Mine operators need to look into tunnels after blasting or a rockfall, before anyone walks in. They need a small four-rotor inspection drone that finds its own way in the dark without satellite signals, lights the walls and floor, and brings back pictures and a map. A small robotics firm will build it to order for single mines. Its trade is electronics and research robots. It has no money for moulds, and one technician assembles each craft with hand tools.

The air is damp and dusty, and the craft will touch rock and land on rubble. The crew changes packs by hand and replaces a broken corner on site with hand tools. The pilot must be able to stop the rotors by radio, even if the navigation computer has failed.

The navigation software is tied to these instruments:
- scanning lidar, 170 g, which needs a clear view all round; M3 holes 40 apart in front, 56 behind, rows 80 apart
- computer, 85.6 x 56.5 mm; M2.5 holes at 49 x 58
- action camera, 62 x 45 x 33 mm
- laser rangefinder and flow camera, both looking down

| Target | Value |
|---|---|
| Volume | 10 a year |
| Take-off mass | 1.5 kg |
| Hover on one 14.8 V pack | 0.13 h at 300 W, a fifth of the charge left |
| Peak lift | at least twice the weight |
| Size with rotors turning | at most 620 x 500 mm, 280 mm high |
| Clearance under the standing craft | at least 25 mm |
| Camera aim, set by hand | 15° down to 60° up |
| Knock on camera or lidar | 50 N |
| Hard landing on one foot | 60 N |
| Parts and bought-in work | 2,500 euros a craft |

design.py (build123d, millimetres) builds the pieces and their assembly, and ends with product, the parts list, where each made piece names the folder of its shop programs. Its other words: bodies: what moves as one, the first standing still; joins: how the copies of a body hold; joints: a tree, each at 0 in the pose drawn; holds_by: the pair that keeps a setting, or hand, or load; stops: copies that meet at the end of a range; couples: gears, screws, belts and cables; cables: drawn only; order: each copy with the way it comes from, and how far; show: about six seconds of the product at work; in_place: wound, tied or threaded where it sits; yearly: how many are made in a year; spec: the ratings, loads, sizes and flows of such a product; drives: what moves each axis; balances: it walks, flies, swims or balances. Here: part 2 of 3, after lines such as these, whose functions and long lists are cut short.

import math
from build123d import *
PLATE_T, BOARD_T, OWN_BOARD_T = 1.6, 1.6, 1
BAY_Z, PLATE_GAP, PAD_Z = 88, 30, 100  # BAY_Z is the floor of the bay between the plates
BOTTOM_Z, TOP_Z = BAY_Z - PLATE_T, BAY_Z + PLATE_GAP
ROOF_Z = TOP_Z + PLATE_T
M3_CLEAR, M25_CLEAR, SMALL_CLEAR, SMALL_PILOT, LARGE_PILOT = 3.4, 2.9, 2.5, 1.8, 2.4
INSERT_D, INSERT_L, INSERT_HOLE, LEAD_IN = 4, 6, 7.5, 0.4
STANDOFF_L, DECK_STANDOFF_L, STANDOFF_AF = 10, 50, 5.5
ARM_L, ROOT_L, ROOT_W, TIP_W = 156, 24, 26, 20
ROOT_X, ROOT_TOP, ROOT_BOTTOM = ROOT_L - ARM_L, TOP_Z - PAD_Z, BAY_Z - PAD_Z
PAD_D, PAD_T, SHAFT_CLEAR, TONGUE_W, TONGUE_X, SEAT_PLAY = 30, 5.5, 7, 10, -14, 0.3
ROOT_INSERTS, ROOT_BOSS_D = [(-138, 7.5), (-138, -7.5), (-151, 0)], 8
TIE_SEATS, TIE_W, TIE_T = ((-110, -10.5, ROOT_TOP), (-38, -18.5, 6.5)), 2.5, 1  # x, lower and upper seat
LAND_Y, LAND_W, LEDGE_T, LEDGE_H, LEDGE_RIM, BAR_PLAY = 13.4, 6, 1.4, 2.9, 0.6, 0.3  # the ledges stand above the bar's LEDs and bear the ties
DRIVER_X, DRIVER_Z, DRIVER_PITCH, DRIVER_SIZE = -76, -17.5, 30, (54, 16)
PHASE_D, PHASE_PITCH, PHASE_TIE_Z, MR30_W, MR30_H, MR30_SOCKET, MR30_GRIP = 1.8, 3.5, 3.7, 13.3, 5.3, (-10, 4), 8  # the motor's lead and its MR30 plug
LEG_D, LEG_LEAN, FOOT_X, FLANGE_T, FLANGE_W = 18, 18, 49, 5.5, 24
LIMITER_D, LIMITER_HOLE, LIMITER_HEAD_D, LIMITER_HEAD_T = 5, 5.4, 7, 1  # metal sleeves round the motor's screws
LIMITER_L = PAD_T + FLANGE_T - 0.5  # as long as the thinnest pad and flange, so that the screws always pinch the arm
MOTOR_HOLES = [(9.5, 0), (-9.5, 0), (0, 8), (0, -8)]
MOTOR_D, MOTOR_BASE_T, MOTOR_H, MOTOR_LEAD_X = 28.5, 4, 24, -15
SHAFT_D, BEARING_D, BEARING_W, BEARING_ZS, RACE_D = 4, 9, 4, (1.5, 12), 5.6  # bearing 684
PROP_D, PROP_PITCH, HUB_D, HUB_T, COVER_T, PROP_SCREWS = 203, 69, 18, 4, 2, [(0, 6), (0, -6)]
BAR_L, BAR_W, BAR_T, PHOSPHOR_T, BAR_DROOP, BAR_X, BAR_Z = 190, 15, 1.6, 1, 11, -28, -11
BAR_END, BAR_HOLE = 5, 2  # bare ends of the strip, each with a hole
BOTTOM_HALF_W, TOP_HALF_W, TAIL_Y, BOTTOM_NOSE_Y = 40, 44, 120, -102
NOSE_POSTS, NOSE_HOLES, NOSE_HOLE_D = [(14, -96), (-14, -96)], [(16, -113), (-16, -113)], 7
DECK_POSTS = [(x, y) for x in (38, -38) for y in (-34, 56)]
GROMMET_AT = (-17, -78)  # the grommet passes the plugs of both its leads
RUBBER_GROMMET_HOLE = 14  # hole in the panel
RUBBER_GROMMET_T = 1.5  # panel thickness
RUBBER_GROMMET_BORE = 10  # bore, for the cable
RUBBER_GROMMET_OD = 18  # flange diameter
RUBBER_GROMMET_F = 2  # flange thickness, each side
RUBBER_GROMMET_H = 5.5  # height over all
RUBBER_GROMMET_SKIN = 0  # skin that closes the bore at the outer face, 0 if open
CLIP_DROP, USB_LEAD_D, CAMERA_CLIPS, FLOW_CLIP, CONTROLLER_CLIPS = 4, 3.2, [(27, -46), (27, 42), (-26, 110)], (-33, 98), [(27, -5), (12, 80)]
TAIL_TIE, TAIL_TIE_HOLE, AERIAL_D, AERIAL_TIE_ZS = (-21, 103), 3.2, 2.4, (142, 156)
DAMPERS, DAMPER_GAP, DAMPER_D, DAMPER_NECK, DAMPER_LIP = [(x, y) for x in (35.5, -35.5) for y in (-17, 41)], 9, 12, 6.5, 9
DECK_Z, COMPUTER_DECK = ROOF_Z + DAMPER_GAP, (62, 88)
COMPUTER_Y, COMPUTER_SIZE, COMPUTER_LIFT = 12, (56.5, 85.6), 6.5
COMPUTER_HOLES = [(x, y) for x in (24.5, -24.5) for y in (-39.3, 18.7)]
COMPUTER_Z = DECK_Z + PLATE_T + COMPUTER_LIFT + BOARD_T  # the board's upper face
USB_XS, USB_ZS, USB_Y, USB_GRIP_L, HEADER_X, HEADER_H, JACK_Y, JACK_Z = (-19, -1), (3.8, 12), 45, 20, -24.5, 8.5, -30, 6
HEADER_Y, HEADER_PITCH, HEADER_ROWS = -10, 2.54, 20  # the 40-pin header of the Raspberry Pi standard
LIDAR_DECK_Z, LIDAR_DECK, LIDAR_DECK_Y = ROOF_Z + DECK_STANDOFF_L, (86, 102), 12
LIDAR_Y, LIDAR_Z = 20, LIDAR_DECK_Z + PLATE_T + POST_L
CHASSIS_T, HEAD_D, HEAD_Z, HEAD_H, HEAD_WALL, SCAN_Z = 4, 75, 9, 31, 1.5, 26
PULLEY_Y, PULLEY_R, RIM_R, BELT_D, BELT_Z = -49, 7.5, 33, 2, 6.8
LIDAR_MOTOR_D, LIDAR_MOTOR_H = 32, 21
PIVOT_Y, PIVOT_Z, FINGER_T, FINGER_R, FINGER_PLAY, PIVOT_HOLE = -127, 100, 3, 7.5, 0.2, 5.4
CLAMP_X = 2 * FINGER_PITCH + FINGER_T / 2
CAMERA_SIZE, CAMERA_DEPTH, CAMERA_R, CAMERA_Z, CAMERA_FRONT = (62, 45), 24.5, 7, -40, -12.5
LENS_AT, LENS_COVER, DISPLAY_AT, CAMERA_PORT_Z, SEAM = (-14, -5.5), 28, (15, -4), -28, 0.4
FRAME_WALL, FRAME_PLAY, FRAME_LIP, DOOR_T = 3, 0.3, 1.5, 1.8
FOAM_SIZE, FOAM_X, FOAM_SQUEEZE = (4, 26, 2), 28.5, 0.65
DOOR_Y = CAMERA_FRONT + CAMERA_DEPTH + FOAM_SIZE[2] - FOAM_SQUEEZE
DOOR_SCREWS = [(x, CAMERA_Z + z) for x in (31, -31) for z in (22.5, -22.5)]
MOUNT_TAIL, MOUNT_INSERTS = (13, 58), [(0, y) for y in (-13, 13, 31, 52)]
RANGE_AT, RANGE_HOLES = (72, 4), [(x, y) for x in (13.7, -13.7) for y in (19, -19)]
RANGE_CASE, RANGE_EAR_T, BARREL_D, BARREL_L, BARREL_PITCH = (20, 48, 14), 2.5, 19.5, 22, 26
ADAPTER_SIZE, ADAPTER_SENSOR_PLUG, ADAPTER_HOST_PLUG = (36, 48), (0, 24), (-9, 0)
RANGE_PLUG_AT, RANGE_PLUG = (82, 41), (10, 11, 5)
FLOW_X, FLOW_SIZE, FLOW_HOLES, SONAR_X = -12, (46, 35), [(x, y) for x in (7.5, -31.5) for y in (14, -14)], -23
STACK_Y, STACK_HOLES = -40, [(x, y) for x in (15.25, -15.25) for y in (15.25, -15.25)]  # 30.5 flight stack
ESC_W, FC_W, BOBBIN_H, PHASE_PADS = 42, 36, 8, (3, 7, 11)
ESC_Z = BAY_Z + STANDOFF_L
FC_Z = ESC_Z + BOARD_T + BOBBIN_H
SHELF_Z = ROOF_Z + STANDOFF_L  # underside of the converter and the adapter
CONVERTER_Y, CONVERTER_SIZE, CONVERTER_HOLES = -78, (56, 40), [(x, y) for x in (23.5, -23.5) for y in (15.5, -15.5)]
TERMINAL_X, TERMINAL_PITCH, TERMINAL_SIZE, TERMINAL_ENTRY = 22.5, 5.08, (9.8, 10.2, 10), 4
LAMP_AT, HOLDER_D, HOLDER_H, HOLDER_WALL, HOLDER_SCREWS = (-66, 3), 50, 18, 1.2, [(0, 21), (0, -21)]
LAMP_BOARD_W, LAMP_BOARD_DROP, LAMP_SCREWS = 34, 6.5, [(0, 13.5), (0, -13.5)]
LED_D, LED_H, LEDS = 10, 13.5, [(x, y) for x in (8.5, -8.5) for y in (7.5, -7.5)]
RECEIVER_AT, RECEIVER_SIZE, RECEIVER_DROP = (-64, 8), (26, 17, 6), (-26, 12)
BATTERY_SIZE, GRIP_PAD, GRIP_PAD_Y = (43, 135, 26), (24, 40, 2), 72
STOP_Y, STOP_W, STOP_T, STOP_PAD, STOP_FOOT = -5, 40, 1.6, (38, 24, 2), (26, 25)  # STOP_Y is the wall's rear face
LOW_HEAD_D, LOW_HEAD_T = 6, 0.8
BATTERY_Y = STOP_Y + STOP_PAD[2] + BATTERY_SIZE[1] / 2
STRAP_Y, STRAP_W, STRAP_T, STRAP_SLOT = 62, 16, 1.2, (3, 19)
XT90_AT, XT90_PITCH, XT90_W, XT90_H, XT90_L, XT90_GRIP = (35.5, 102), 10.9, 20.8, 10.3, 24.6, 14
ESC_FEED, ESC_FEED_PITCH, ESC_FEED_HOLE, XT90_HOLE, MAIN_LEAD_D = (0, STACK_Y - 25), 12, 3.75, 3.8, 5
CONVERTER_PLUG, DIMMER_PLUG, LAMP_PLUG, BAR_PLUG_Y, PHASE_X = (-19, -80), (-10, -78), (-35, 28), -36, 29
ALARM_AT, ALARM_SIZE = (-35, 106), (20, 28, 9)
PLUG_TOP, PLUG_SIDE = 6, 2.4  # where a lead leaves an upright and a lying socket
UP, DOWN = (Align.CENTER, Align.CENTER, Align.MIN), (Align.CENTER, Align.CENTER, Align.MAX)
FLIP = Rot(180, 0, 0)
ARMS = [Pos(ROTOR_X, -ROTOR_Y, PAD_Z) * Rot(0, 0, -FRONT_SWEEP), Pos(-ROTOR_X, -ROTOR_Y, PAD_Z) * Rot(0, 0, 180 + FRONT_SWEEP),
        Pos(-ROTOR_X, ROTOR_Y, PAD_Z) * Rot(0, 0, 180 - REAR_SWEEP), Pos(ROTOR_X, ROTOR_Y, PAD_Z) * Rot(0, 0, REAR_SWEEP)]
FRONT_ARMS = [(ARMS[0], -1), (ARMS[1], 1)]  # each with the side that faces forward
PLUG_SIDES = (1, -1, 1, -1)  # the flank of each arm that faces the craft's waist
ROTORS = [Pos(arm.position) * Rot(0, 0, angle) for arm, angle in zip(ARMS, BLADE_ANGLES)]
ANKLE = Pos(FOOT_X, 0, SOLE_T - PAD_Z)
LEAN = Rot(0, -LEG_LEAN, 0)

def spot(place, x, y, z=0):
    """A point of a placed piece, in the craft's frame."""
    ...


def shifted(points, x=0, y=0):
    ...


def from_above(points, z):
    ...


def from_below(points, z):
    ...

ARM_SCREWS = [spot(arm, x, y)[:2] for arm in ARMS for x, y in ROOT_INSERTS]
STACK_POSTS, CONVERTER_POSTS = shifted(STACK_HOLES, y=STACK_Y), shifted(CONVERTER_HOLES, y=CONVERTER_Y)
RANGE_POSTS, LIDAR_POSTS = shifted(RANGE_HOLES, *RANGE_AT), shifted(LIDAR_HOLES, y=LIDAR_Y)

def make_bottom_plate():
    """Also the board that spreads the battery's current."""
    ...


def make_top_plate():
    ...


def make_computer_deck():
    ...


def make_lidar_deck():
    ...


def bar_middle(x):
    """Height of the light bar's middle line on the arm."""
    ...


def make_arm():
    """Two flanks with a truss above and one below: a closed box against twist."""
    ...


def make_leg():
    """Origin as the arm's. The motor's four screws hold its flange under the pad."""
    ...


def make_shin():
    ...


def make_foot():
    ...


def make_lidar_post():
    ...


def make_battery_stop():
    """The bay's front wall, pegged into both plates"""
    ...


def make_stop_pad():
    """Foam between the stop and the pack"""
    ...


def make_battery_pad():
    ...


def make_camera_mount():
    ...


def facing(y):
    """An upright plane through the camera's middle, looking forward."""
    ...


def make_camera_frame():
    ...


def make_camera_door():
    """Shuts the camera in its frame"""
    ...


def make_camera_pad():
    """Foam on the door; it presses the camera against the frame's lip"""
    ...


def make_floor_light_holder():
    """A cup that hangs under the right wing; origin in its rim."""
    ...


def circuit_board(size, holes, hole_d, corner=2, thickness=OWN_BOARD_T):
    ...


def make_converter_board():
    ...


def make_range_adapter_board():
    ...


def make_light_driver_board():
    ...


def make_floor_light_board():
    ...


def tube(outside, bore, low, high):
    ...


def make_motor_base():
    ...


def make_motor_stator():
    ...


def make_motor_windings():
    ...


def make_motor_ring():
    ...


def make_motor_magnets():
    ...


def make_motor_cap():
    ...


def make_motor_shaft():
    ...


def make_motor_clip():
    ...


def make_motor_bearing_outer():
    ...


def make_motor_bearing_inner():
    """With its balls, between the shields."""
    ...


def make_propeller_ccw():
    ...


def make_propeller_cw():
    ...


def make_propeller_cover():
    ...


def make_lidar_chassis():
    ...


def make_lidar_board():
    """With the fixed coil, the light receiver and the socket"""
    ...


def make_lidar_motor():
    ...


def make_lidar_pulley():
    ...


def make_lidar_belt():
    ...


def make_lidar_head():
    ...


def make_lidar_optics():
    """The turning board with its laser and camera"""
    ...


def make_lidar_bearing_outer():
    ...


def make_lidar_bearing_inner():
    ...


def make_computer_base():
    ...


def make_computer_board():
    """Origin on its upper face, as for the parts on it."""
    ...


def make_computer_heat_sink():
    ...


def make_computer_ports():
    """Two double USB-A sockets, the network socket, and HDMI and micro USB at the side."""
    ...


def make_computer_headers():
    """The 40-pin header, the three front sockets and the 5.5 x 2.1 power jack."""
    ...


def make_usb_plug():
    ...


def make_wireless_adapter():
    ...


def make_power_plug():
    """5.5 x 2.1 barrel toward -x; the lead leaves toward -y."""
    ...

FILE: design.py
def make_speed_controller_board():
    with BuildPart() as board:
        add(circuit_board((ESC_W, ESC_W), STACK_HOLES, 3.2, 4, BOARD_T))
        with GridLocations(5.6, 6, 4, 6):
            Box(3.3, 3.3, 1, align=DOWN)  # the four bridges
        with Locations((0, ESC_W / 2 - 2, BOARD_T)):
            Box(10, 4, 3, align=UP)  # signal socket
        with Locations((0, ESC_FEED[1] - STACK_Y + 1)), GridLocations(ESC_FEED_PITCH, 0, 2, 1):
            Box(7, 8, BOARD_T, align=UP)  # battery tabs
    return board.part


def make_speed_controller_heat_sink():
    with BuildPart() as sink:
        with Locations((0, 0, BOARD_T)):
            Box(22, 26, 1.5, align=UP)
            with GridLocations(3.5, 0, 7, 1):
                Box(1, 26, 4, align=UP)
    return sink.part


def make_flight_controller():
    with BuildPart() as board:
        add(circuit_board((FC_W, FC_W), STACK_HOLES, 3.2, 2.5, BOARD_T))
        with Locations((0, 0, BOARD_T)):
            Box(7, 7, 1.4, rotation=(0, 0, 45), align=UP)  # processor
            with Locations((7, 8)):
                Box(4, 4, 1, align=UP)  # inertial sensor
            with Locations((FC_W / 2 - 2.8, 0)):
                Box(5.6, 7.5, 2.6, align=UP)  # micro USB
            with Locations((2 - FC_W / 2, 4)):
                Box(4, 12, 3, align=UP)  # receiver socket
            with Locations((0, FC_W / 2 - 2)):
                Box(10, 4, 3, align=UP)  # motor signals
    return board.part


def make_flow_sensor_board():
    """Origin over the lens, on the face that its standoffs touch."""
    with BuildPart() as board:
        with BuildSketch():
            with Locations((FLOW_X, 0)):
                RectangleRounded(*FLOW_SIZE, 3)
            with Locations(FLOW_HOLES):
                Circle(1.6, mode=Mode.SUBTRACT)
        extrude(amount=-BOARD_T)
        with Locations((FLOW_X, 0)):
            Box(14, 14, 1.5, align=UP)
        with Locations((FLOW_X, FLOW_SIZE[1] / 2 - 2.8, -BOARD_T)):
            Box(7.5, 5.6, 2.6, align=DOWN)  # micro USB
    return board.part


def make_flow_sensor_lens():
    with BuildPart() as lens:
        with Locations((0, 0, -BOARD_T)):
            Box(16, 16, 5, align=DOWN)
            Cylinder(7, 22, align=DOWN)  # M12 lens
        with Locations((0, 0, -BOARD_T - 22)):
            Cylinder(4.5, 3, mode=Mode.SUBTRACT)
    return lens.part


def make_flow_sensor_sonar():
    with BuildPart() as sonar:
        Cylinder(8, 14, align=DOWN)
        with Locations((0, 0, -14)):
            Cylinder(6.5, 4, mode=Mode.SUBTRACT)
    return sonar.part


def seam(size, corner):
    """A fine groove round a case of this outline."""
    with BuildPart() as groove:
        with BuildSketch():
            Rectangle(size[0] + 2, size[1] + 2)
            RectangleRounded(size[0] - 2 * SEAM, size[1] - 2 * SEAM, corner - SEAM, mode=Mode.SUBTRACT)
        extrude(amount=SEAM / 2, both=True)
    return groove.part


def make_rangefinder():
    """Origin on its back; the barrels look down."""
    with BuildPart() as case:
        Box(*RANGE_CASE, align=DOWN)
        fillet(case.edges().filter_by(Axis.Z), 3)
        with BuildSketch():
            with Locations([(0, y) for x, y in RANGE_HOLES if x > 0]):
                SlotCenterToCenter(2 * RANGE_HOLES[0][0], 7.5)
            with Locations(RANGE_HOLES):
                Circle(M3_CLEAR / 2, mode=Mode.SUBTRACT)
        extrude(amount=-RANGE_EAR_T)
        with Locations((0, 0, -RANGE_CASE[2])):
            Box(6, BARREL_PITCH, BARREL_L - 6, align=DOWN)
            with GridLocations(0, BARREL_PITCH - 0.5, 1, 2):
                Cylinder(BARREL_D / 2, BARREL_L, align=DOWN)
        with Locations((0, 0, -RANGE_CASE[2] - BARREL_L)), GridLocations(0, BARREL_PITCH - 0.5, 1, 2):
            Cylinder(BARREL_D / 2 - 2, 6, mode=Mode.SUBTRACT)  # lens hoods
            Cylinder(BARREL_D / 2 - 1, 2, mode=Mode.SUBTRACT)
        with Locations((0, 0, -RANGE_CASE[2] / 2)):  # seam between the case's halves
            add(seam(RANGE_CASE[:2], 3), mode=Mode.SUBTRACT)
    return case.part


def make_receiver():
    with BuildPart() as receiver:
        Box(*RECEIVER_SIZE, align=UP)
        fillet(receiver.edges().filter_by(Axis.Z), 1.5)
    return receiver.part


def make_camera_body():
    """Hangs upside down; origin on the pivot."""
    with BuildPart() as camera:
        with BuildSketch(facing(CAMERA_FRONT)):
            RectangleRounded(*CAMERA_SIZE, CAMERA_R)
        extrude(amount=-CAMERA_DEPTH)
        with BuildSketch(facing(CAMERA_FRONT)):
            with Locations(LENS_AT):
                RectangleRounded(LENS_COVER, LENS_COVER, 6)
        extrude(amount=8)
        fillet(camera.faces().sort_by(Axis.Y)[0].edges(), 1.5)
        with BuildSketch(facing(CAMERA_FRONT - 8)):
            with Locations(LENS_AT):
                Circle(9)
        extrude(amount=-1, mode=Mode.SUBTRACT)
        with BuildSketch(facing(CAMERA_FRONT)):
            with Locations(DISPLAY_AT):
                RectangleRounded(15, 18, 1.5)
        extrude(amount=-0.8, mode=Mode.SUBTRACT)
        with Locations(facing(CAMERA_FRONT - 2) * Pos(LENS_AT)):  # the lens cover comes off here
            add(seam((LENS_COVER, LENS_COVER), 6), mode=Mode.SUBTRACT)
        for button in (Pos(DISPLAY_AT[0], 0, CAMERA_Z - CAMERA_SIZE[1] / 2), Location((-CAMERA_SIZE[0] / 2, 0, CAMERA_Z + 5), (0, 90, 0))):  # shutter and mode buttons
            add(button * tube(11, 10, 0, 0.5), mode=Mode.SUBTRACT)
    return camera.part


def make_camera_lens():
    with BuildPart() as lens:
        with BuildSketch(facing(CAMERA_FRONT - 7)):
            with Locations(LENS_AT):
                Circle(9)
        extrude(amount=0.8)
    return lens.part


def make_camera_display():
    with BuildPart() as display:
        with BuildSketch(facing(CAMERA_FRONT + 0.8)):
            with Locations(DISPLAY_AT):
                RectangleRounded(15, 18, 1.5)
        extrude(amount=0.6)
    return display.part


# ---------------------------------------------------------------- bought: lights and supply

def make_light_bar_strip():
    with BuildPart() as strip:
        with BuildSketch():
            RectangleRounded(BAR_L, BAR_W, 2)
            with GridLocations(BAR_L - BAR_END, 0, 2, 1):
                Circle(BAR_HOLE / 2, mode=Mode.SUBTRACT)
        extrude(amount=BAR_T)
    return strip.part


def make_light_bar_led():
    with BuildPart() as phosphor:
        with BuildSketch(Plane.XY.offset(BAR_T)):
            RectangleRounded(BAR_L - 2 * BAR_END, BAR_W - 3, 3)
        extrude(amount=PHOSPHOR_T)
    return phosphor.part


def cable_tie(loop, head_at):
    """Drawn closed round loop, which lies across x."""
    with BuildPart() as tie:
        with BuildSketch(Plane.YZ):
            Polygon(*loop, align=None)
            offset(amount=TIE_T)
            Polygon(*loop, align=None, mode=Mode.SUBTRACT)
        extrude(amount=TIE_W / 2, both=True)
        with Locations((0, *head_at)):
            Box(4.7, 3.6, 3.6)
    return tie.part


def arm_tie(x, low, high, held):
    """Round the arm and its ledges, which bridge the light bar toward -y; held is the outline of what it grips toward +y."""
    droop, ledge = math.radians(BAR_DROOP), LAND_Y + LEDGE_H
    half = (BAR_W / 2 + BAR_PLAY + LEDGE_T) / math.cos(droop) + TIE_W / 2 * math.tan(droop)
    under, over = bar_middle(x) - half, bar_middle(x) + half
    loop = [(-LAND_Y, low), (LAND_Y, low), (ledge, under), *held(ledge, over), (LAND_Y, high), (-LAND_Y, high), (-ledge, over), (-ledge, under)]
    return cable_tie(loop, (ledge - 5, low - 2.3))


def make_inner_cable_tie():
    middle, half = bar_middle(TIE_SEATS[0][0]), MR30_W / 2 + 0.4
    return arm_tie(*TIE_SEATS[0], lambda y, z: [(LAND_Y + MR30_H, middle - half), (LAND_Y + MR30_H, middle + half), (y, z)])


def make_outer_cable_tie():
    return arm_tie(*TIE_SEATS[1], lambda y, z: [(y, z), (LAND_Y + PHASE_D, PHASE_TIE_Z + 1.5 * PHASE_D)])


def make_tail_cable_tie():
    """Round two USB leads and through the top plate; origin on the plate's upper face."""
    return cable_tie([(-USB_LEAD_D, -PLATE_T), (USB_LEAD_D, -PLATE_T), (USB_LEAD_D, USB_LEAD_D), (-USB_LEAD_D, USB_LEAD_D)], (0, USB_LEAD_D + 2.3))


def make_aerial_cable_tie():
    """Round a deck standoff, whose axis is x, and the aerial, which lies toward +y."""
    flat, corner = STANDOFF_AF / 2, STANDOFF_AF / math.sqrt(3)
    half = [(-flat, corner / 2), (0, corner), (flat + AERIAL_D, AERIAL_D / 2)]
    return cable_tie([*[(y, -z) for y, z in half], *reversed(half)], (0, corner + 2.3))


def make_floor_led():
    with BuildPart() as led:
        Cylinder(LED_D / 2, LED_H, align=UP)
        fillet(led.faces().sort_by(Axis.Z)[-1].edges(), LED_D / 2 - 0.2)
        Cylinder(LED_D / 2 + 0.5, 2, align=UP)
    return led.part


def make_terminal_block():
    """The wires enter from +x."""
    with BuildPart() as block:
        Box(*TERMINAL_SIZE, align=UP)
        chamfer(block.edges().filter_by(Axis.Y).group_by(Axis.Z)[-1], 2)
        with GridLocations(0, TERMINAL_PITCH, 1, 2):
            with Locations((0, 0, TERMINAL_SIZE[2])):
                Hole(1.8, 2)
            with Locations((TERMINAL_SIZE[0] / 2, 0, TERMINAL_ENTRY)):
                Box(4, 3, 3, mode=Mode.SUBTRACT)
    return block.part


def xt90_sketch(inset, y):
    """The XT90 outline, keyed by two cut corners."""
    with BuildSketch(Plane((0, y, XT90_H / 2), x_dir=(-1, 0, 0), z_dir=(0, 1, 0))) as outline:
        Rectangle(XT90_W - 2 * inset, XT90_H - 2 * inset)
        chamfer(outline.vertices().group_by(Axis.X)[0], 3 - 0.6 * inset)
    return outline.sketch


def make_battery_socket():
    with BuildPart() as socket:
        extrude(xt90_sketch(0, -2.5), amount=XT90_L + 2.5)
        extrude(xt90_sketch(0.9, XT90_L), amount=-11, mode=Mode.SUBTRACT)
    return socket.part


def make_battery_plug():
    with BuildPart() as plug:
        extrude(xt90_sketch(0, XT90_L), amount=XT90_GRIP)
        extrude(xt90_sketch(0.95, XT90_L), amount=-10.8)
        with Locations((0, XT90_L + XT90_GRIP / 2, XT90_H / 2)), GridLocations(0, 2.4, 1, 3), Locations((0, 0, XT90_H / 2), (0, 0, -XT90_H / 2)):
            Box(12, 1, 1, mode=Mode.SUBTRACT)  # grip
    return plug.part


def mr30_sketch(inset):
    """The MR30 outline at the socket's mouth, keyed by two cut corners."""
    with BuildSketch(Plane((MR30_SOCKET[1], 0, MR30_H / 2), x_dir=(0, 1, 0), z_dir=(1, 0, 0))) as outline:
        Rectangle(MR30_W - 2 * inset, MR30_H - 2 * inset)
        chamfer(outline.vertices().group_by(Axis.X)[0], 1.5 - 0.6 * inset)
    return outline.sketch


def make_motor_socket():
    """On the speed controller's lead"""
    with BuildPart() as socket:
        extrude(mr30_sketch(0), amount=MR30_SOCKET[0] - MR30_SOCKET[1])
        extrude(mr30_sketch(0.6), amount=-6, mode=Mode.SUBTRACT)
    return socket.part


def make_motor_plug():
    """On the motor's lead"""
    with BuildPart() as plug:
        extrude(mr30_sketch(0), amount=MR30_GRIP)
        extrude(mr30_sketch(0.65), amount=-5.8)
    return plug.part


def make_battery():
    with BuildPart() as battery:
        Box(*BATTERY_SIZE, align=UP)
        fillet(battery.edges(), 2.5)
    return battery.part


def make_battery_alarm():
    """Watches each cell through the balance lead"""
    with BuildPart() as alarm:
        Box(*ALARM_SIZE[:2], ALARM_SIZE[2] - 4, align=UP)
        fillet(alarm.edges().filter_by(Axis.Z), 1.5)
        with Locations((0, -6)):
            Cylinder(6, ALARM_SIZE[2], align=UP)  # buzzer
        with Locations((0, -6, ALARM_SIZE[2])):
            Hole(1, 2)
    return alarm.part


def make_range_plug():
    """Plug and socket, mated, in the rangefinder's lead."""
    with BuildPart() as plug:
        Box(*RANGE_PLUG, align=UP)
        chamfer(plug.edges().filter_by(Axis.Y), 0.5)
        with Locations((0, -1, RANGE_PLUG[2])):
            Box(3, 6, 2)  # latch
    return plug.part


def make_battery_strap():
    """Round the battery, its pad and the bottom plate; origin on the plate's underside."""
    height = PLATE_T + GRIP_PAD[2] + BATTERY_SIZE[2]
    with BuildPart() as strap:
        with BuildSketch(Plane.XZ):
            with Locations((0, height / 2)):
                RectangleRounded(BATTERY_SIZE[0] + 2 * STRAP_T, height + 2 * STRAP_T, 2)
                RectangleRounded(BATTERY_SIZE[0], height, 0.8, mode=Mode.SUBTRACT)
        extrude(amount=STRAP_W / 2, both=True)
    return strap.part


# ---------------------------------------------------------------- bought: fasteners and mounts

def make_damper():
    """Origin on the top plate's upper face."""
    neck, lip = DAMPER_NECK / 2, DAMPER_LIP / 2
    with BuildPart() as damper:
        with BuildSketch(Plane.XZ):
            with BuildLine():
                Polyline((lip, 0), (neck, 0), (neck, -PLATE_T), (lip, -PLATE_T), (neck, -PLATE_T - 1.5), (2, -PLATE_T - 1.5), (2, DAMPER_GAP + PLATE_T + 1.5),
                         (neck, DAMPER_GAP + PLATE_T + 1.5), (lip, DAMPER_GAP + PLATE_T), (neck, DAMPER_GAP + PLATE_T), (neck, DAMPER_GAP), (lip, DAMPER_GAP))
                ThreePointArc((lip, DAMPER_GAP), (DAMPER_D / 2, DAMPER_GAP / 2), (lip, 0))
            make_face()
        revolve(axis=Axis.Z)
    return damper.part


def make_rubber_grommet_grommet():
    with BuildPart() as grommet:
        with Locations((0, 0, RUBBER_GROMMET_F / 2), (0, 0, -RUBBER_GROMMET_T - RUBBER_GROMMET_F / 2)):
            Cylinder(RUBBER_GROMMET_OD / 2, RUBBER_GROMMET_F)
        fillet(grommet.edges(), 0.4 * RUBBER_GROMMET_F)
        with Locations((0, 0, -RUBBER_GROMMET_T / 2)):
            Cylinder(RUBBER_GROMMET_HOLE / 2, RUBBER_GROMMET_T)  # the groove that the panel sits in
        with Locations((0, 0, RUBBER_GROMMET_F - RUBBER_GROMMET_SKIN)):
            Cylinder(RUBBER_GROMMET_BORE / 2, RUBBER_GROMMET_H - RUBBER_GROMMET_SKIN, align=(Align.CENTER, Align.CENTER, Align.MAX), mode=Mode.SUBTRACT)
        rims = grommet.edges().filter_by(GeomType.CIRCLE).filter_by(lambda e: abs(e.radius - RUBBER_GROMMET_BORE / 2) < 0.01).sort_by(Axis.Z)
        fillet(rims[:1] if RUBBER_GROMMET_SKIN else rims, 0.2 * RUBBER_GROMMET_F)
    return grommet.part


def make_cable_clip():
    """Origin on its sticky face; the lead runs along y."""
    with BuildPart() as clip:
        Box(10, 10, 1.5, align=DOWN)
        with BuildSketch(Plane.XZ):
            with Locations((0, -CLIP_DROP)):
                Circle(CLIP_DROP - 1.2)
                Circle(USB_LEAD_D / 2, mode=Mode.SUBTRACT)
                Rectangle(CLIP_DROP, 0.7 * USB_LEAD_D, align=(Align.MIN, Align.CENTER), mode=Mode.SUBTRACT)
        extrude(amount=3, both=True)
    return clip.part


def make_rubber_bobbin():
    with BuildPart() as bobbin:
        Cylinder(3.2, BOBBIN_H, align=UP)
        Cylinder(1.5, 6, align=DOWN)
        with Locations((0, 0, BOBBIN_H)):
            Hole(1.5, 5.5)
    return bobbin.part


def standoff(length):
    with BuildPart() as post:
        with BuildSketch():
            RegularPolygon(STANDOFF_AF / 2, 6, major_radius=False, rotation=30)
        extrude(amount=length)
        with Locations((0, 0, 0), (0, 0, length)):
            Cylinder(1.5, 16, mode=Mode.SUBTRACT)
    return post.part


def make_board_standoff():
    return standoff(STANDOFF_L)


def make_nose_standoff():
    return standoff(PLATE_GAP)


def make_deck_standoff():
    return standoff(DECK_STANDOFF_L)


def make_insert():
    return tube(INSERT_D, 3, -INSERT_L, 0)


def make_limiter():
    """Keeps a motor screw from crushing the nylon; origin under its head"""
    with BuildPart() as limiter:
        Cylinder(LIMITER_HEAD_D / 2, LIMITER_HEAD_T, align=UP)
        Cylinder(LIMITER_D / 2, LIMITER_L, align=DOWN)
        Hole(M3_CLEAR / 2)
    return limiter.part


def screw(d, length, head_d, head_h, key, crown):
    """crown rounds the head; key is the hexagon socket, or 0 for a cross recess and a pointed tip."""
    with BuildPart() as bolt:
        Cylinder(head_d / 2, head_h, align=UP)
        fillet(bolt.faces().sort_by(Axis.Z)[-1].edges(), crown)
        Cylinder(d / 2, length, align=DOWN)
        chamfer(bolt.faces().sort_by(Axis.Z)[0].edges(), 0.12 * d if key else 0.4 * d)
        with BuildSketch(Plane.XY.offset(head_h)):
            if key:
                RegularPolygon(key / 2, 6, major_radius=False)
            else:
                Rectangle(d, 0.25 * d)
                Rectangle(0.25 * d, d)
        extrude(amount=-0.55 * head_h, mode=Mode.SUBTRACT)
    return bolt.part


def make_frame_screw():
    return screw(3, 8, 5.7, 1.65, 2, 1.4)


def make_board_screw():
    return screw(3, 6, 5.7, 1.65, 2, 1.4)


def make_low_head_screw():
    return screw(3, 6, LOW_HEAD_D, LOW_HEAD_T, 2, 0.3)


def make_computer_screw():
    return screw(2.5, 6, 4.7, 1.4, 1.5, 1.2)


def make_motor_screw():
    return screw(3, 16, 5.5, 3, 2.5, 0.3)


def make_cap_screw():
    return screw(3, 10, 5.5, 3, 2.5, 0.3)


def make_small_tapping_screw():
    return screw(2.2, 6.5, 4.2, 1.8, 0, 0.8)


def make_large_tapping_screw():
    return screw(2.9, 9.5, 5.5, 2.4, 0, 1)


def make_thumb_screw():
    with BuildPart() as knob:
        Cylinder(2.5, 20, align=DOWN)
        chamfer(knob.faces().sort_by(Axis.Z)[0].edges(), 0.5)
        Cylinder(5, 16, align=UP)
        with BuildSketch(Plane.XY.offset(16)):
            Circle(10)
            with PolarLocations(12, 4):
                Circle(5, mode=Mode.SUBTRACT)
        extrude(amount=11)
    return knob.part


def make_dome_nut():
    with BuildPart() as nut:
        Cylinder(3.8, 10, align=UP)
        fillet(nut.faces().sort_by(Axis.Z)[-1].edges(), 3.6)
        with BuildSketch():
            RegularPolygon(4, 6, major_radius=False)
        extrude(amount=4)
        Cylinder(2.5, 6, align=UP, mode=Mode.SUBTRACT)
    return nut.part


# ---------------------------------------------------------------- places

def on_land(arm, side, x):
    """Flat on one flank's lands, falling outward like the light bar."""
    return arm * Pos(x, side * LAND_Y, bar_middle(x)) * Rot(0, BAR_DROOP, 0) * Rot(-90 * side, 0, 0)


LIDAR, PIVOT, STACK = Pos(0, LIDAR_Y, LIDAR_Z), Pos(0, PIVOT_Y, PIVOT_Z), Pos(0, STACK_Y, 0)
COMPUTER, FLOW = Pos(0, COMPUTER_Y, COMPUTER_Z), Pos(0, 0, BOTTOM_Z - STANDOFF_L)
LAMP_BOARD = Pos(*LAMP_AT, TOP_Z - LAMP_BOARD_DROP) * FLIP
BARS = [on_land(arm, side, BAR_X) for arm, side in FRONT_ARMS]
MOTOR_PLUGS = [on_land(arm, side, TIE_SEATS[0][0]) for arm, side in zip(ARMS, PLUG_SIDES)]
DRIVERS = [arm * Pos(DRIVER_X, 0, DRIVER_Z) * FLIP for arm, side in FRONT_ARMS]
TIES = [[arm * Pos(x, 0, 0) * Rot(0, 0, 90 - 90 * side) for arm, side in zip(ARMS, PLUG_SIDES)] for x, low, high in TIE_SEATS]
AERIAL_POST, STOP = DECK_POSTS[2], Pos(0, STOP_Y, BAY_Z)
CLIPS = [*from_above([*CAMERA_CLIPS, FLOW_CLIP], BOTTOM_Z), Pos(*CONTROLLER_CLIPS[0], TOP_Z), Pos(*CONTROLLER_CLIPS[1], ROOF_Z) * FLIP]
MOTOR_SEATS = [arm * p for arm in ARMS for p in from_below(MOTOR_HOLES, -PAD_T - FLANGE_T)]
USB_PORTS = [COMPUTER * Pos(x, USB_Y, z) for x in USB_XS for z in USB_ZS]
POWER_PLUG = COMPUTER * Pos(COMPUTER_SIZE[0] / 2, JACK_Y, JACK_Z)
CRADLE = PIVOT * Pos(FINGER_PLAY, 0, 0)  # the screw draws all five fingers together; here they touch on one side
DOOR = CRADLE * Location((0, DOOR_Y, CAMERA_Z), (-90, 0, 0))

# Screws by group, in the order of their copies
FRAME_SCREWS = {
    **{f"arm {k} below": from_below(ARM_SCREWS[3 * k - 3:3 * k], BOTTOM_Z) for k in range(1, 5)}, "nose below": from_below(NOSE_POSTS, BOTTOM_Z),
    "arms above": from_above(ARM_SCREWS, ROOF_Z), "nose above": from_above(NOSE_POSTS, ROOF_Z),
    "deck below": from_below(DECK_POSTS, TOP_Z), "deck above": from_above(DECK_POSTS, LIDAR_DECK_Z + PLATE_T),
    "lidar posts": from_below(LIDAR_POSTS, LIDAR_DECK_Z), "rangefinder": from_below(RANGE_POSTS, TOP_Z - RANGE_EAR_T),
    "camera mount": from_above(shifted(MOUNT_INSERTS, y=PIVOT_Y), ROOF_Z),
}
BOARD_SCREWS = {
    "stack below": from_below(STACK_POSTS, BOTTOM_Z), "flight controller": from_above(STACK_POSTS, FC_Z + BOARD_T),
    "flow below": from_below(FLOW_HOLES, BOTTOM_Z - STANDOFF_L - BOARD_T),
    "converter below": from_below(CONVERTER_POSTS, TOP_Z), "converter above": from_above(CONVERTER_POSTS, SHELF_Z + OWN_BOARD_T),
    "adapter": from_above(RANGE_POSTS, SHELF_Z + OWN_BOARD_T),
}
BOARD_STANDOFFS = {
    "stack": from_above(STACK_POSTS, BAY_Z), "flow": from_below(FLOW_HOLES, BOTTOM_Z),
    "converter": from_above(CONVERTER_POSTS, ROOF_Z), "adapter": from_above(RANGE_POSTS, ROOF_Z),
}
SMALL_SCREWS = {
    **{f"driver {k}": [driver * Pos(s * DRIVER_PITCH / 2, 0, OWN_BOARD_T) for s in (1, -1)] for k, driver in enumerate(DRIVERS, 1)},
    "floor light": from_above(shifted(LAMP_SCREWS, *LAMP_AT), TOP_Z - LAMP_BOARD_DROP),
    "door": [CRADLE * Location((x, DOOR_Y + DOOR_T, z), (-90, 0, 0)) for x, z in DOOR_SCREWS],
}
INSERTS = {
    **{f"{face} {k}": [arm * p for p in places] for k, arm in enumerate(ARMS, 1)
       for face, places in (("top", from_above(ROOT_INSERTS, ROOT_TOP)), ("bottom", from_below(ROOT_INSERTS, ROOT_BOTTOM)))},
    "camera mount": from_above(shifted(MOUNT_INSERTS, y=PIVOT_Y), TOP_Z),
}


def placed(part, places):
    if isinstance(places, dict):
        places = [p for group in places.values() for p in group]
    return [p * part for p in places]


if __name__ == "__main__":
    assembly = Compound(children=[
        Pos(0, 0, BOTTOM_Z) * make_bottom_plate(),  # Bottom plate-1
        Pos(0, 0, TOP_Z) * make_top_plate(),  # Top plate-1
        Pos(0, COMPUTER_Y, DECK_Z) * make_computer_deck(),  # Computer deck-1
        Pos(0, LIDAR_DECK_Y, LIDAR_DECK_Z) * make_lidar_deck(),  # Lidar deck-1
        *placed(make_arm(), ARMS),  # Arm
        *placed(make_leg(), ARMS),  # Leg
        *placed(make_shin(), [arm * ANKLE * LEAN for arm in ARMS]),  # Shin
        *placed(make_foot(), [arm * ANKLE for arm in ARMS]),  # Foot
        *placed(make_motor_base(), ARMS),  # Motor base
        *placed(make_motor_stator(), ARMS),  # Motor stator
        *placed(make_motor_windings(), ARMS),  # Motor windings
        *placed(make_motor_bearing_outer(), [arm * Pos(0, 0, z) for arm in ARMS for z in BEARING_ZS]),  # Motor bearing outer ring
        *placed(make_motor_bearing_inner(), [rotor * Pos(0, 0, z) for rotor in ROTORS for z in BEARING_ZS]),  # Motor bearing inner ring
        *placed(make_motor_shaft(), ROTORS),  # Motor shaft
        *placed(make_motor_clip(), ROTORS),  # Motor clip
        *placed(make_motor_cap(), ROTORS),  # Motor bell
        *placed(make_motor_ring(), ROTORS),  # Motor rotor ring
        *placed(make_motor_magnets(), ROTORS),  # Motor magnets
        *placed(make_propeller_cw(), [rotor * Pos(0, 0, MOTOR_H) for rotor in ROTORS[0::2]]),  # Propeller CW
        *placed(make_propeller_ccw(), [rotor * Pos(0, 0, MOTOR_H) for rotor in ROTORS[1::2]]),  # Propeller CCW
        *placed(make_propeller_cover(), [rotor * Pos(0, 0, MOTOR_H + HUB_T) for rotor in ROTORS]),  # Hub cover
        *placed(make_light_bar_strip(), BARS),  # Light bar strip
        *placed(make_light_bar_led(), BARS),  # Light bar LED
        *placed(make_inner_cable_tie(), TIES[0]),  # Inner cable tie
        *placed(make_outer_cable_tie(), TIES[1]),  # Outer cable tie
        *placed(make_motor_socket(), MOTOR_PLUGS),  # Motor socket
        *placed(make_motor_plug(), MOTOR_PLUGS),  # Motor plug
        Pos(*TAIL_TIE, ROOF_Z) * Rot(0, 0, 90) * make_tail_cable_tie(),  # Tail cable tie-1
        *placed(make_aerial_cable_tie(), [Pos(*AERIAL_POST, z) * Rot(0, 0, 90) * Rot(0, 90, 0) for z in AERIAL_TIE_ZS]),  # Aerial cable tie
        *placed(make_light_driver_board(), DRIVERS),  # Light driver board
        Pos(*LAMP_AT, TOP_Z) * make_floor_light_holder(),  # Floor light holder-1
        LAMP_BOARD * make_floor_light_board(),  # Floor light board-1
        *placed(make_floor_led(), [LAMP_BOARD * p for p in from_above(LEDS, OWN_BOARD_T)]),  # Floor LED
        Pos(0, CONVERTER_Y, SHELF_Z) * make_converter_board(),  # Converter board-1
        *placed(make_terminal_block(), [Pos(0, CONVERTER_Y, SHELF_Z + OWN_BOARD_T) * Rot(0, 0, a) * Pos(TERMINAL_X, 0, 0) for a in (180, 0)]),  # Terminal block
        Pos(*RANGE_AT, TOP_Z) * make_rangefinder(),  # Rangefinder-1
        Pos(*RANGE_PLUG_AT, ROOF_Z) * make_range_plug(),  # Rangefinder plug-1
        Pos(*RANGE_AT, SHELF_Z) * make_range_adapter_board(),  # Range adapter board-1
        FLOW * make_flow_sensor_board(),  # Flow sensor board-1
        FLOW * make_flow_sensor_lens(),  # Flow sensor lens-1
        FLOW * Pos(SONAR_X, 0, -BOARD_T) * make_flow_sensor_sonar(),  # Flow sensor sonar-1
        STACK * Pos(0, 0, ESC_Z) * make_speed_controller_board(),  # Speed controller board-1
        STACK * Pos(0, 0, ESC_Z) * make_speed_controller_heat_sink(),  # Speed controller heat sink-1
        *placed(make_rubber_bobbin(), from_above(STACK_POSTS, ESC_Z + BOARD_T)),  # Rubber bobbin
        STACK * Pos(0, 0, FC_Z) * make_flight_controller(),  # Flight controller-1
        Pos(*RECEIVER_AT, ROOF_Z) * make_receiver(),  # Radio receiver-1
        Pos(*GROMMET_AT, ROOF_Z) * make_rubber_grommet_grommet(),  # Grommet-1
        *placed(make_cable_clip(), CLIPS),  # Cable clip
        *placed(make_damper(), from_above(DAMPERS, ROOF_Z)),  # Damper
        Pos(0, COMPUTER_Y, DECK_Z + PLATE_T) * make_computer_base(),  # Computer base-1
        COMPUTER * make_computer_board(),  # Computer board-1
        COMPUTER * make_computer_heat_sink(),  # Computer heat sink-1
        COMPUTER * make_computer_ports(),  # Computer ports-1
        COMPUTER * make_computer_headers(),  # Computer headers-1
        *placed(make_usb_plug(), USB_PORTS[:3]),  # USB plug
        USB_PORTS[3] * make_wireless_adapter(),  # Wireless adapter-1
        POWER_PLUG * make_power_plug(),  # Power plug-1
        *placed(make_lidar_post(), from_above(LIDAR_POSTS, LIDAR_DECK_Z + PLATE_T)),  # Lidar post
        LIDAR * make_lidar_chassis(),  # Lidar chassis-1
        LIDAR * make_lidar_board(),  # Lidar board-1
        LIDAR * Pos(0, PULLEY_Y, 0) * make_lidar_motor(),  # Lidar motor-1
        LIDAR * Pos(0, PULLEY_Y, 0) * make_lidar_pulley(),  # Lidar pulley-1
        LIDAR * make_lidar_belt(),  # Lidar belt-1
        LIDAR * make_lidar_bearing_outer(),  # Lidar bearing outer ring-1
        LIDAR * make_lidar_bearing_inner(),  # Lidar bearing inner ring-1
        LIDAR * make_lidar_head(),  # Lidar head-1
        LIDAR * make_lidar_optics(),  # Lidar optics-1
        PIVOT * make_camera_mount(),  # Camera mount-1
        CRADLE * make_camera_frame(),  # Camera frame-1
        DOOR * make_camera_door(),  # Camera door-1
        *placed(make_camera_pad(), [DOOR * p for p in from_below([(FOAM_X, 0), (-FOAM_X, 0)], 0)]),  # Camera pad
        CRADLE * make_camera_body(),  # Camera-1
        CRADLE * make_camera_lens(),  # Camera lens-1
        CRADLE * make_camera_display(),  # Camera display-1
        PIVOT * Location((-CLAMP_X, 0, 0), (0, -90, 0)) * make_thumb_screw(),  # Thumb screw-1
        PIVOT * Location((CLAMP_X, 0, 0), (0, 90, 0)) * make_dome_nut(),  # Dome nut-1
        STOP * make_battery_stop(),  # Battery stop-1
        STOP * Location((0, 0, GRIP_PAD[2] + BATTERY_SIZE[2] / 2), (-90, 0, 0)) * make_stop_pad(),  # Stop pad-1
        Pos(0, GRIP_PAD_Y, BAY_Z) * make_battery_pad(),  # Battery pad-1
        Pos(0, BATTERY_Y, BAY_Z + GRIP_PAD[2]) * make_battery(),  # Battery-1
        Pos(*ALARM_AT, BAY_Z) * make_battery_alarm(),  # Battery alarm-1
        Pos(0, STRAP_Y, BOTTOM_Z) * make_battery_strap(),  # Battery strap-1

        Pos(*XT90_AT, BAY_Z) * make_battery_socket(),  # Battery socket-1
        Pos(*XT90_AT, BAY_Z) * make_battery_plug(),  # Battery plug-1
        *placed(make_board_standoff(), BOARD_STANDOFFS),  # Board standoff
        *placed(make_nose_standoff(), from_above(NOSE_POSTS, BAY_Z)),  # Nose standoff
        *placed(make_deck_standoff(), from_above(DECK_POSTS, ROOF_Z)),  # Deck standoff
        *placed(make_insert(), INSERTS),  # Insert
        *placed(make_frame_screw(), FRAME_SCREWS),  # Frame screw, nylon patch
        *placed(make_board_screw(), BOARD_SCREWS),  # Board screw, nylon patch
        *placed(make_low_head_screw(), from_above(FLOW_HOLES, BAY_Z)),  # Low head screw, nylon patch
        *placed(make_computer_screw(), from_below(shifted(COMPUTER_HOLES, y=COMPUTER_Y), DECK_Z)),  # Computer screw, thread lock
        *placed(make_limiter(), MOTOR_SEATS),  # Compression limiter
        *placed(make_motor_screw(), [seat * Pos(0, 0, LIMITER_HEAD_T) for seat in MOTOR_SEATS]),  # Motor screw, thread lock
        *placed(make_cap_screw(), [rotor * p for rotor in ROTORS for p in from_above(PROP_SCREWS, MOTOR_H + HUB_T + COVER_T)]),  # Hub screw, thread lock
        *placed(make_cap_screw(), from_above(LIDAR_POSTS, LIDAR_Z + CHASSIS_T)),  # Lidar screw, nylon patch
        *placed(make_small_tapping_screw(), SMALL_SCREWS),  # Small tapping screw
        *placed(make_large_tapping_screw(), from_above(shifted(HOLDER_SCREWS, *LAMP_AT), ROOF_Z)),  # Large tapping screw
    ])


# ---------------------------------------------------------------- wiring

def lead(d, colour, *corners):
    """A cable along straight runs between corners, each corner rounded as widely as its runs allow."""
    points = [Vector(c) for c in corners]
    runs = [b - a for a, b in zip(points, points[1:])]
    turns = [0, *[math.tan(math.radians(a.get_angle(b)) / 2) for a, b in zip(runs, runs[1:])], 0]
    room = [0.98 * run.length / max(a + b, 0.01) for run, a, b in zip(runs, turns, turns[1:])]
    way = [(points[0], runs[0].normalized())]
    for k, corner in enumerate(points[1:-1], 1):
        before, after, radius = runs[k - 1].normalized(), runs[k].normalized(), min(room[k - 1], room[k], 10 * d)
        bulge = radius * (math.hypot(1, turns[k]) - 1)
        middle = [(corner + (after - before).normalized() * bulge, (before + after).normalized())] if radius * turns[k] > d else []
        way += [(corner - before * radius * turns[k], before), *middle, (corner + after * radius * turns[k], after)]
    way.append((points[-1], runs[-1].normalized()))
    way = [w for w, last in zip(way, [None, *way]) if last is None or w is way[-1] or min((w[0] - last[0]).length, (w[0] - points[-1]).length) > d / 2]
    return {"d": d, "finish": f"{colour} silicone", "through": [["frame", [round(v, 2) for v in p], [round(v, 3) for v in t]] for p, t in way]}


def phase_leads(arm, side, plug):
    """Three 18 AWG wires along the flank from the motor to its plug, and three from the socket on to the speed controller."""
    sx, sy = (math.copysign(1, v) for v in tuple(arm.position)[:2])
    tie_x, tie_y, pad_z = TIE_SEATS[1][0], side * (LAND_Y + PHASE_D / 2), ESC_Z + BOARD_T / 2
    pin = lambda x, k: spot(plug, x, -side * k * PHASE_PITCH, MR30_H / 2)
    wires = []
    for k in (-1, 0, 1):  # from the lowest to the highest
        tie_z, pad_y, lane = PHASE_TIE_Z + k * PHASE_D, STACK_Y + sy * PHASE_PADS[1 + k if sy < 0 else 1 - k], sx * (PHASE_X + 2 * k)
        wires.append(lead(PHASE_D, "black", spot(arm, MOTOR_LEAD_X, -2 * side * k, 2.6), spot(arm, -19.2 - 0.8 * k, -2 * side * k, 2.9 + 0.3 * k), spot(arm, -28 - 1.6 * k, tie_y, 4.8 + 0.9 * k),
                          spot(arm, tie_x + 4, tie_y, tie_z), spot(arm, tie_x - 10, tie_y, tie_z), pin(26, k), pin(MR30_SOCKET[1] + MR30_GRIP, k)))
        corner = spot(arm, -ARM_L - 3, side * (LAND_Y + 2), 3 + 2 * k)
        bay = [(sx * (27 + k), pad_y, pad_z)] if sy < 0 else [(lane, 30, pad_z), (lane, pad_y, pad_z)]
        wires.append(lead(PHASE_D, "black", pin(MR30_SOCKET[0], k), pin(MR30_SOCKET[0] - 8, k), corner, *bay, (sx * ESC_W / 2, pad_y, pad_z)))
    return wires


def light_leads(arm, side):
    """Plus, minus and dimmer from the bottom plate to the driver; plus and minus on to the bar."""
    sx, z = -side, DRIVER_Z - OWN_BOARD_T - PLUG_SIDE
    inner, outer = DRIVER_X - DRIVER_SIZE[0] / 2, DRIVER_X + DRIVER_SIZE[0] / 2
    feed = [lead(1.3, colour, (sx * BOTTOM_HALF_W, BAR_PLUG_Y + k, BAY_Z + PLUG_SIDE), (sx * (58 + k), BAR_PLUG_Y + k, BAY_Z + PLUG_SIDE),
                 spot(arm, -124 + k, -side * k, z), spot(arm, inner, -side * k, z)) for k, colour in ((2 * sx, "red"), (0, "black"), (-2 * sx, TEAL))]
    y = side * (LAND_Y + BAR_T / 2)
    return feed + [lead(1.3, colour, spot(arm, outer, side * k, z), spot(arm, outer + 4, side * k, z), spot(arm, -30 - k, y, z - 8), spot(arm, -30 - k, y, bar_middle(-30 - k) - BAR_W / 2))
                   for k, colour in ((sx, "red"), (-sx, "black"))]


def from_camera(stub, rest):
    """The stub tilts with the camera; the lead hangs free from there to the rest."""
    return {**rest, "through": [["camera", at, way] for body, at, way in stub["through"]] + rest["through"]}


def pair(d, path):
    """A red and a black wire; path gives the corners for side 1 or -1."""
    return [lead(d, "red", *path(1)), lead(d, "black", *path(-1))]


def off_header(pin, height):
    """Straight up from one pin of the computer's header; pin 1 is at the front, and the odd pins are the inner line."""
    x, y, z = spot(COMPUTER, HEADER_X + (pin % 2 - 0.5) * HEADER_PITCH, HEADER_Y + ((pin - 1) // 2 - (HEADER_ROWS - 1) / 2) * HEADER_PITCH, HEADER_H)
    return [(x, y, z), (x, y, height)]


def cores(colours, across, *corners, d=1, pins=()):
    """Wires side by side along one way; with pins, each begins on its own pin of the computer's header."""
    steps = [Vector(across) * d * (k - (len(colours) - 1) / 2) for k in range(len(colours))]
    starts = [off_header(pin, corners[0][2]) for pin in pins] or [[]] * len(colours)
    return [lead(d, colour, *start, *[Vector(corner) + step for corner in corners]) for colour, start, step in zip(colours, starts, steps)]


AMBER, ORANGE, TEAL = "#d9a030", "#d8541e", "#1f7f8c"
RANGE_CORES = ["black", AMBER, ORANGE, "red"]  # ground, data, clock, 5 V
RANGE_PINS, DIMMER_PINS = (6, 3, 5, 4), (32, 34)  # on the header, in the order of the cores; the dimmer has PWM and ground
USB_ENDS = [spot(port, 0, USB_GRIP_L) for port in USB_PORTS]
TERMINAL_Z, TERMINAL_MOUTH = SHELF_Z + OWN_BOARD_T + TERMINAL_ENTRY, TERMINAL_X + TERMINAL_SIZE[0] / 2 - 2
JACK_END = spot(POWER_PLUG, 18, -8)
SOCKET_Z, FC_PLUG_Z = BAY_Z + XT90_H / 2, FC_Z + BOARD_T + 1.4
LAMP_LEAD_Z, RECEIVER_Z, ADAPTER_Z = TOP_Z - LAMP_BOARD_DROP + PLUG_SIDE, ROOF_Z + RECEIVER_SIZE[2] / 2, SHELF_Z + OWN_BOARD_T
BELLY_Z, CEILING_Z, PORT_Z = BOTTOM_Z - CLIP_DROP, TOP_Z - CLIP_DROP, PIVOT_Z + CAMERA_PORT_Z
HOST_X, HOST_Y = shifted([ADAPTER_HOST_PLUG], *RANGE_AT)[0]
BATTERY_END, TIED_Z, CLIPPED_Z, UNDER_SHELF_Z = BATTERY_Y + BATTERY_SIZE[1] / 2, ROOF_Z + USB_LEAD_D / 2, ROOF_Z + CLIP_DROP, ROOF_Z + STANDOFF_L / 2
AERIAL_AT = (AERIAL_POST[0] - (STANDOFF_AF + AERIAL_D) / 2, AERIAL_POST[1])
RANGE_PLUG_ENDS = [(RANGE_PLUG_AT[0], RANGE_PLUG_AT[1] + s * RANGE_PLUG[1] / 2, ROOF_Z + RANGE_PLUG[2] / 2) for s in (1, -1)]


def round_the_tail(clip, side, end):
    """A USB lead's way from its last clip under the belly, up through the tail tie, to its plug."""
    x, rise_y = TAIL_TIE[0] + side * USB_LEAD_D / 2, TAIL_TIE[1] - 12 + side
    return [(clip[0], clip[1] - 5, BELLY_Z), (clip[0], TAIL_Y - 2, BELLY_Z), (clip[0], TAIL_Y + 9, BELLY_Z), (clip[0], TAIL_Y + 9, TIED_Z), (x, TAIL_TIE[1] + 7, TIED_Z), (x, TAIL_TIE[1] - 2, TIED_Z), (x, rise_y, TIED_Z),
            (x, end[1] + 10 + side, end[2]), end]


# Supply rails
#   14.8 V, unfused; 20 A in hover, 82 A at full throttle, 91 A in the instant that all four motors speed up:
#     battery (115 A) -> XT90 (the isolator) -> bottom plate -> speed controller, 10 AWG
#   14.8 V, 2 A, fuse F1: bottom plate -> converter, 20 AWG
#   14.8 V, 0.8 A each, fuses F2 and F3: bottom plate -> light drivers -> light bars at 12 V, 830 mA, 24 AWG; held down to 13.5 V at the pack
#   14.8 V, 40 mA, fuse F4: bottom plate -> floor light board
#   5 V, 4 A: converter -> computer, 20 AWG; from there to the camera, the sensors and the lidar
#   5 V, 0.2 A of 1.5 A: the speed controller's own regulator -> flight controller -> receiver, so that flight control outlives the computer
# Drives and sensors; a lead that ends at a socket has a keyed JST plug, which isn't drawn
#   each rotor motor: one 31 A channel of the speed controller, three 18 AWG phases through an MR30 plug on the arm; position from back-EMF, no brake
#   speed controller to flight controller, seven cores: 5 V, ground, the pack's voltage for its sensing input, and four motor signals
#   flight controller, flow sensor, camera: USB to the computer
#   lidar: serial line and 5 V from the computer's front socket; its motor is driven by the lidar's own board
#   rangefinder: I2C and 5 V through the adapter board to the computer's header
#   light drivers: dimmer pulses of 25 kHz from the computer's header, sent only while the rotors turn and cool the bars; with no pulses the bars are off
#   battery: the alarm reads each cell through the balance lead; the flight controller lands the craft at 14 V
#   stop: the kill switch is on the pilot's radio; the receiver passes it to the flight controller, which cuts all four channels
# Between two fixings, no lead is long enough to reach a propeller
CABLES = [
    *[wire for arm, side, plug in zip(ARMS, PLUG_SIDES, MOTOR_PLUGS) for wire in phase_leads(arm, side, plug)],
    *[wire for arm, side in FRONT_ARMS for wire in light_leads(arm, side)],
    *pair(MAIN_LEAD_D, lambda s: [(-5 - s * 3, BATTERY_END, 102), (-5 - s * 3, 161 + s * 3, 102), (XT90_AT[0] + s * XT90_PITCH / 2, 161 + s * 3, SOCKET_Z),
                                  (XT90_AT[0] + s * XT90_PITCH / 2, XT90_AT[1] + XT90_L + XT90_GRIP, SOCKET_Z)]),
    *pair(MAIN_LEAD_D, lambda s: [(s * ESC_FEED_PITCH / 2, ESC_FEED[1], z) for z in (BAY_Z, ESC_Z)]),
    *pair(1.8, lambda s: [*[(CONVERTER_PLUG[0], CONVERTER_PLUG[1] + s * 1.25, z) for z in (BAY_Z + PLUG_TOP, ROOF_Z, SHELF_Z - 3)],
                          *[(-43, CONVERTER_Y + s * TERMINAL_PITCH / 2, z) for z in (ROOF_Z + 2.5, TERMINAL_Z)], (-TERMINAL_MOUTH, CONVERTER_Y + s * TERMINAL_PITCH / 2, TERMINAL_Z)]),
    *pair(1.8, lambda s: [(TERMINAL_MOUTH, CONVERTER_Y - s * TERMINAL_PITCH / 2, TERMINAL_Z), (42 + s * 2, CONVERTER_Y - s * TERMINAL_PITCH / 2, TERMINAL_Z),
                          (JACK_END[0] + s, -46, JACK_END[2]), (JACK_END[0] + s, *JACK_END[1:])]),
    *pair(1.3, lambda s: [(LAMP_PLUG[0] + s, LAMP_PLUG[1], BAY_Z + PLUG_TOP), (LAMP_PLUG[0] + s, LAMP_PLUG[1], LAMP_LEAD_Z), (LAMP_PLUG[0] + s, LAMP_AT[1] - s, LAMP_LEAD_Z),
                          (LAMP_AT[0] + 6, LAMP_AT[1] - s, LAMP_LEAD_Z)]),
    *pair(1, lambda s: [(s * 6, LIDAR_Y + PULLEY_Y + 8, LIDAR_Z - LIDAR_MOTOR_H), (s * 6, LIDAR_Y + PULLEY_Y + 8, LIDAR_Z - 28), (s * 6, LIDAR_Y - 20, LIDAR_Z - 28),
                        (s * 6, LIDAR_Y - 20, LIDAR_Z - 5 - BOARD_T)]),
    *cores(["red", "black", "yellow", *4 * ["white"]], (1, 0, 0), (0, STACK_Y + ESC_W / 2, ESC_Z + 3), (0, STACK_Y + 29, ESC_Z + 3), (0, STACK_Y + 29, FC_PLUG_Z), (0, STACK_Y + FC_W / 2, FC_PLUG_Z)),
    lead(USB_LEAD_D, "black", (FC_W / 2, STACK_Y, FC_PLUG_Z), (CONTROLLER_CLIPS[0][0] + 1, STACK_Y, FC_PLUG_Z), (CONTROLLER_CLIPS[0][0], -15, CEILING_Z), (CONTROLLER_CLIPS[0][0], 6, CEILING_Z),
         (CONTROLLER_CLIPS[0][0], 22, CLIPPED_Z), (CONTROLLER_CLIPS[0][0], 46, CLIPPED_Z), (CONTROLLER_CLIPS[1][0], 66, CLIPPED_Z), (CONTROLLER_CLIPS[1][0], 118, CLIPPED_Z),
         (USB_XS[1], 118, USB_ENDS[2][2]), USB_ENDS[2]),
    lead(USB_LEAD_D, "black", (FLOW_X, FLOW_SIZE[1] / 2, BOTTOM_Z - 13), (FLOW_X, 26, BOTTOM_Z - 13), (FLOW_CLIP[0], 46, BELLY_Z), *round_the_tail(FLOW_CLIP, -1, USB_ENDS[0])),
    from_camera(lead(USB_LEAD_D, TEAL, spot(CRADLE, CAMERA_SIZE[0] / 2, 0, CAMERA_PORT_Z), (46, PIVOT_Y, PORT_Z), (46, -112, PORT_Z)),
                lead(USB_LEAD_D, TEAL, (14, -96, 80), (-2, -96, 80), (-2, -74, 80), (CAMERA_CLIPS[0][0], -74, BELLY_Z),  # a loose loop gives the tilt its slack
                     (CAMERA_CLIPS[1][0], 88, BELLY_Z), (CAMERA_CLIPS[2][0], 88, BELLY_Z), *round_the_tail(CAMERA_CLIPS[2], 1, USB_ENDS[1]))),
    *cores(["red", "black", AMBER, ORANGE], (1, 0, 0), (-15, LIDAR_Y - 21, LIDAR_Z - 11.1), (-15, LIDAR_Y - 21, 186), (-30, -14, 180), (-32, -50, 177), (-28, -60, 152), (-10, -48, COMPUTER_Z + 2),
           (-10, COMPUTER_Y - 42.5, COMPUTER_Z + 2)),
    *cores(RANGE_CORES, (0, -1, 0), (38, 14, 163), (HOST_X, HOST_Y, 147), (HOST_X, HOST_Y, ADAPTER_Z + PLUG_TOP), pins=RANGE_PINS),
    *cores(RANGE_CORES, (1, 0, 0), (RANGE_AT[0], RANGE_AT[1] + RANGE_CASE[1] / 2, TOP_Z - 5), (RANGE_AT[0], 32, TOP_Z - 5), (RANGE_PLUG_AT[0], 51, TOP_Z - 4),
           (RANGE_PLUG_AT[0], 51, RANGE_PLUG_ENDS[0][2]), RANGE_PLUG_ENDS[0]),
    *cores(RANGE_CORES, (1, 0, 0), RANGE_PLUG_ENDS[1], (RANGE_PLUG_AT[0], 32, RANGE_PLUG_ENDS[1][2]), (RANGE_AT[0], 31.5, ADAPTER_Z + PLUG_SIDE),
           (RANGE_AT[0], RANGE_AT[1] + ADAPTER_SENSOR_PLUG[1], ADAPTER_Z + PLUG_SIDE)),
    *cores(["black", *3 * ["white"], "red"], (0, 0, 1), (-16, BATTERY_END, 108), (-16, 142, 108), (ALARM_AT[0] - 5, 142, BAY_Z + 2.8),
           (ALARM_AT[0] - 5, ALARM_AT[1] + ALARM_SIZE[1] / 2, BAY_Z + 2.8)),  # balance lead
    *cores(["yellow", "black"], (1, 0, 0), (HEADER_X - 6, -42, 160), (HEADER_X + 4, -42, UNDER_SHELF_Z),
           (GROMMET_AT[0] + 2.5, GROMMET_AT[1], UNDER_SHELF_Z), (GROMMET_AT[0] + 2.5, GROMMET_AT[1], 110), (*DIMMER_PLUG, 102), (*DIMMER_PLUG, BAY_Z + PLUG_TOP), pins=DIMMER_PINS),
    *[lead(1, colour, (RECEIVER_AT[0] + RECEIVER_SIZE[0] / 2, RECEIVER_DROP[1] + k, RECEIVER_Z), (RECEIVER_DROP[0] + k, RECEIVER_DROP[1] + k, RECEIVER_Z), (RECEIVER_DROP[0] + k, RECEIVER_DROP[1] + k, FC_PLUG_Z),
           (RECEIVER_DROP[0] + k, STACK_Y + 4 + k, FC_PLUG_Z), (-FC_W / 2, STACK_Y + 4 + k, FC_PLUG_Z)) for k, colour in enumerate(("red", "black", "white"), -1)],
    lead(AERIAL_D, "white", (-56, RECEIVER_AT[1] - RECEIVER_SIZE[1] / 2, RECEIVER_Z), (-56, -12, RECEIVER_Z), (*AERIAL_AT, RECEIVER_Z + 2), (*AERIAL_AT, AERIAL_TIE_ZS[1] + 4),
         (-46, -32, 169), (-46, -30, 196)),  # the receiver's aerial
]


# ---------------------------------------------------------------- product

def copies(name, count, first=1):
    return [f"{name}-{k}" for k in range(first, first + count)]


def of_group(name, groups, *keys):
    """The copies of one or more of the groups above."""
    labels = [key for key, places in groups.items() for _ in places]
    return [f"{name}-{k}" for k, label in enumerate(labels, 1) if label in keys]


def frame_screws(*keys):
    return of_group("Frame screw, nylon patch", FRAME_SCREWS, *keys)


def board_screws(*keys):
    return of_group("Board screw, nylon patch", BOARD_SCREWS, *keys)


def board_standoffs(*keys):
    return of_group("Board standoff", BOARD_STANDOFFS, *keys)


def small_screws(*keys):
    return of_group("Small tapping screw", SMALL_SCREWS, *keys)


def inserts(*keys):
    return of_group("Insert", INSERTS, *keys)


def made(folder, material, finish, **more):
    return {"folder": folder, "material": material, "finish": finish, **more}


def bought(name, material, finish, grams, **more):
    return {"bought": name, "material": material, "finish": finish, "grams": grams, **more}
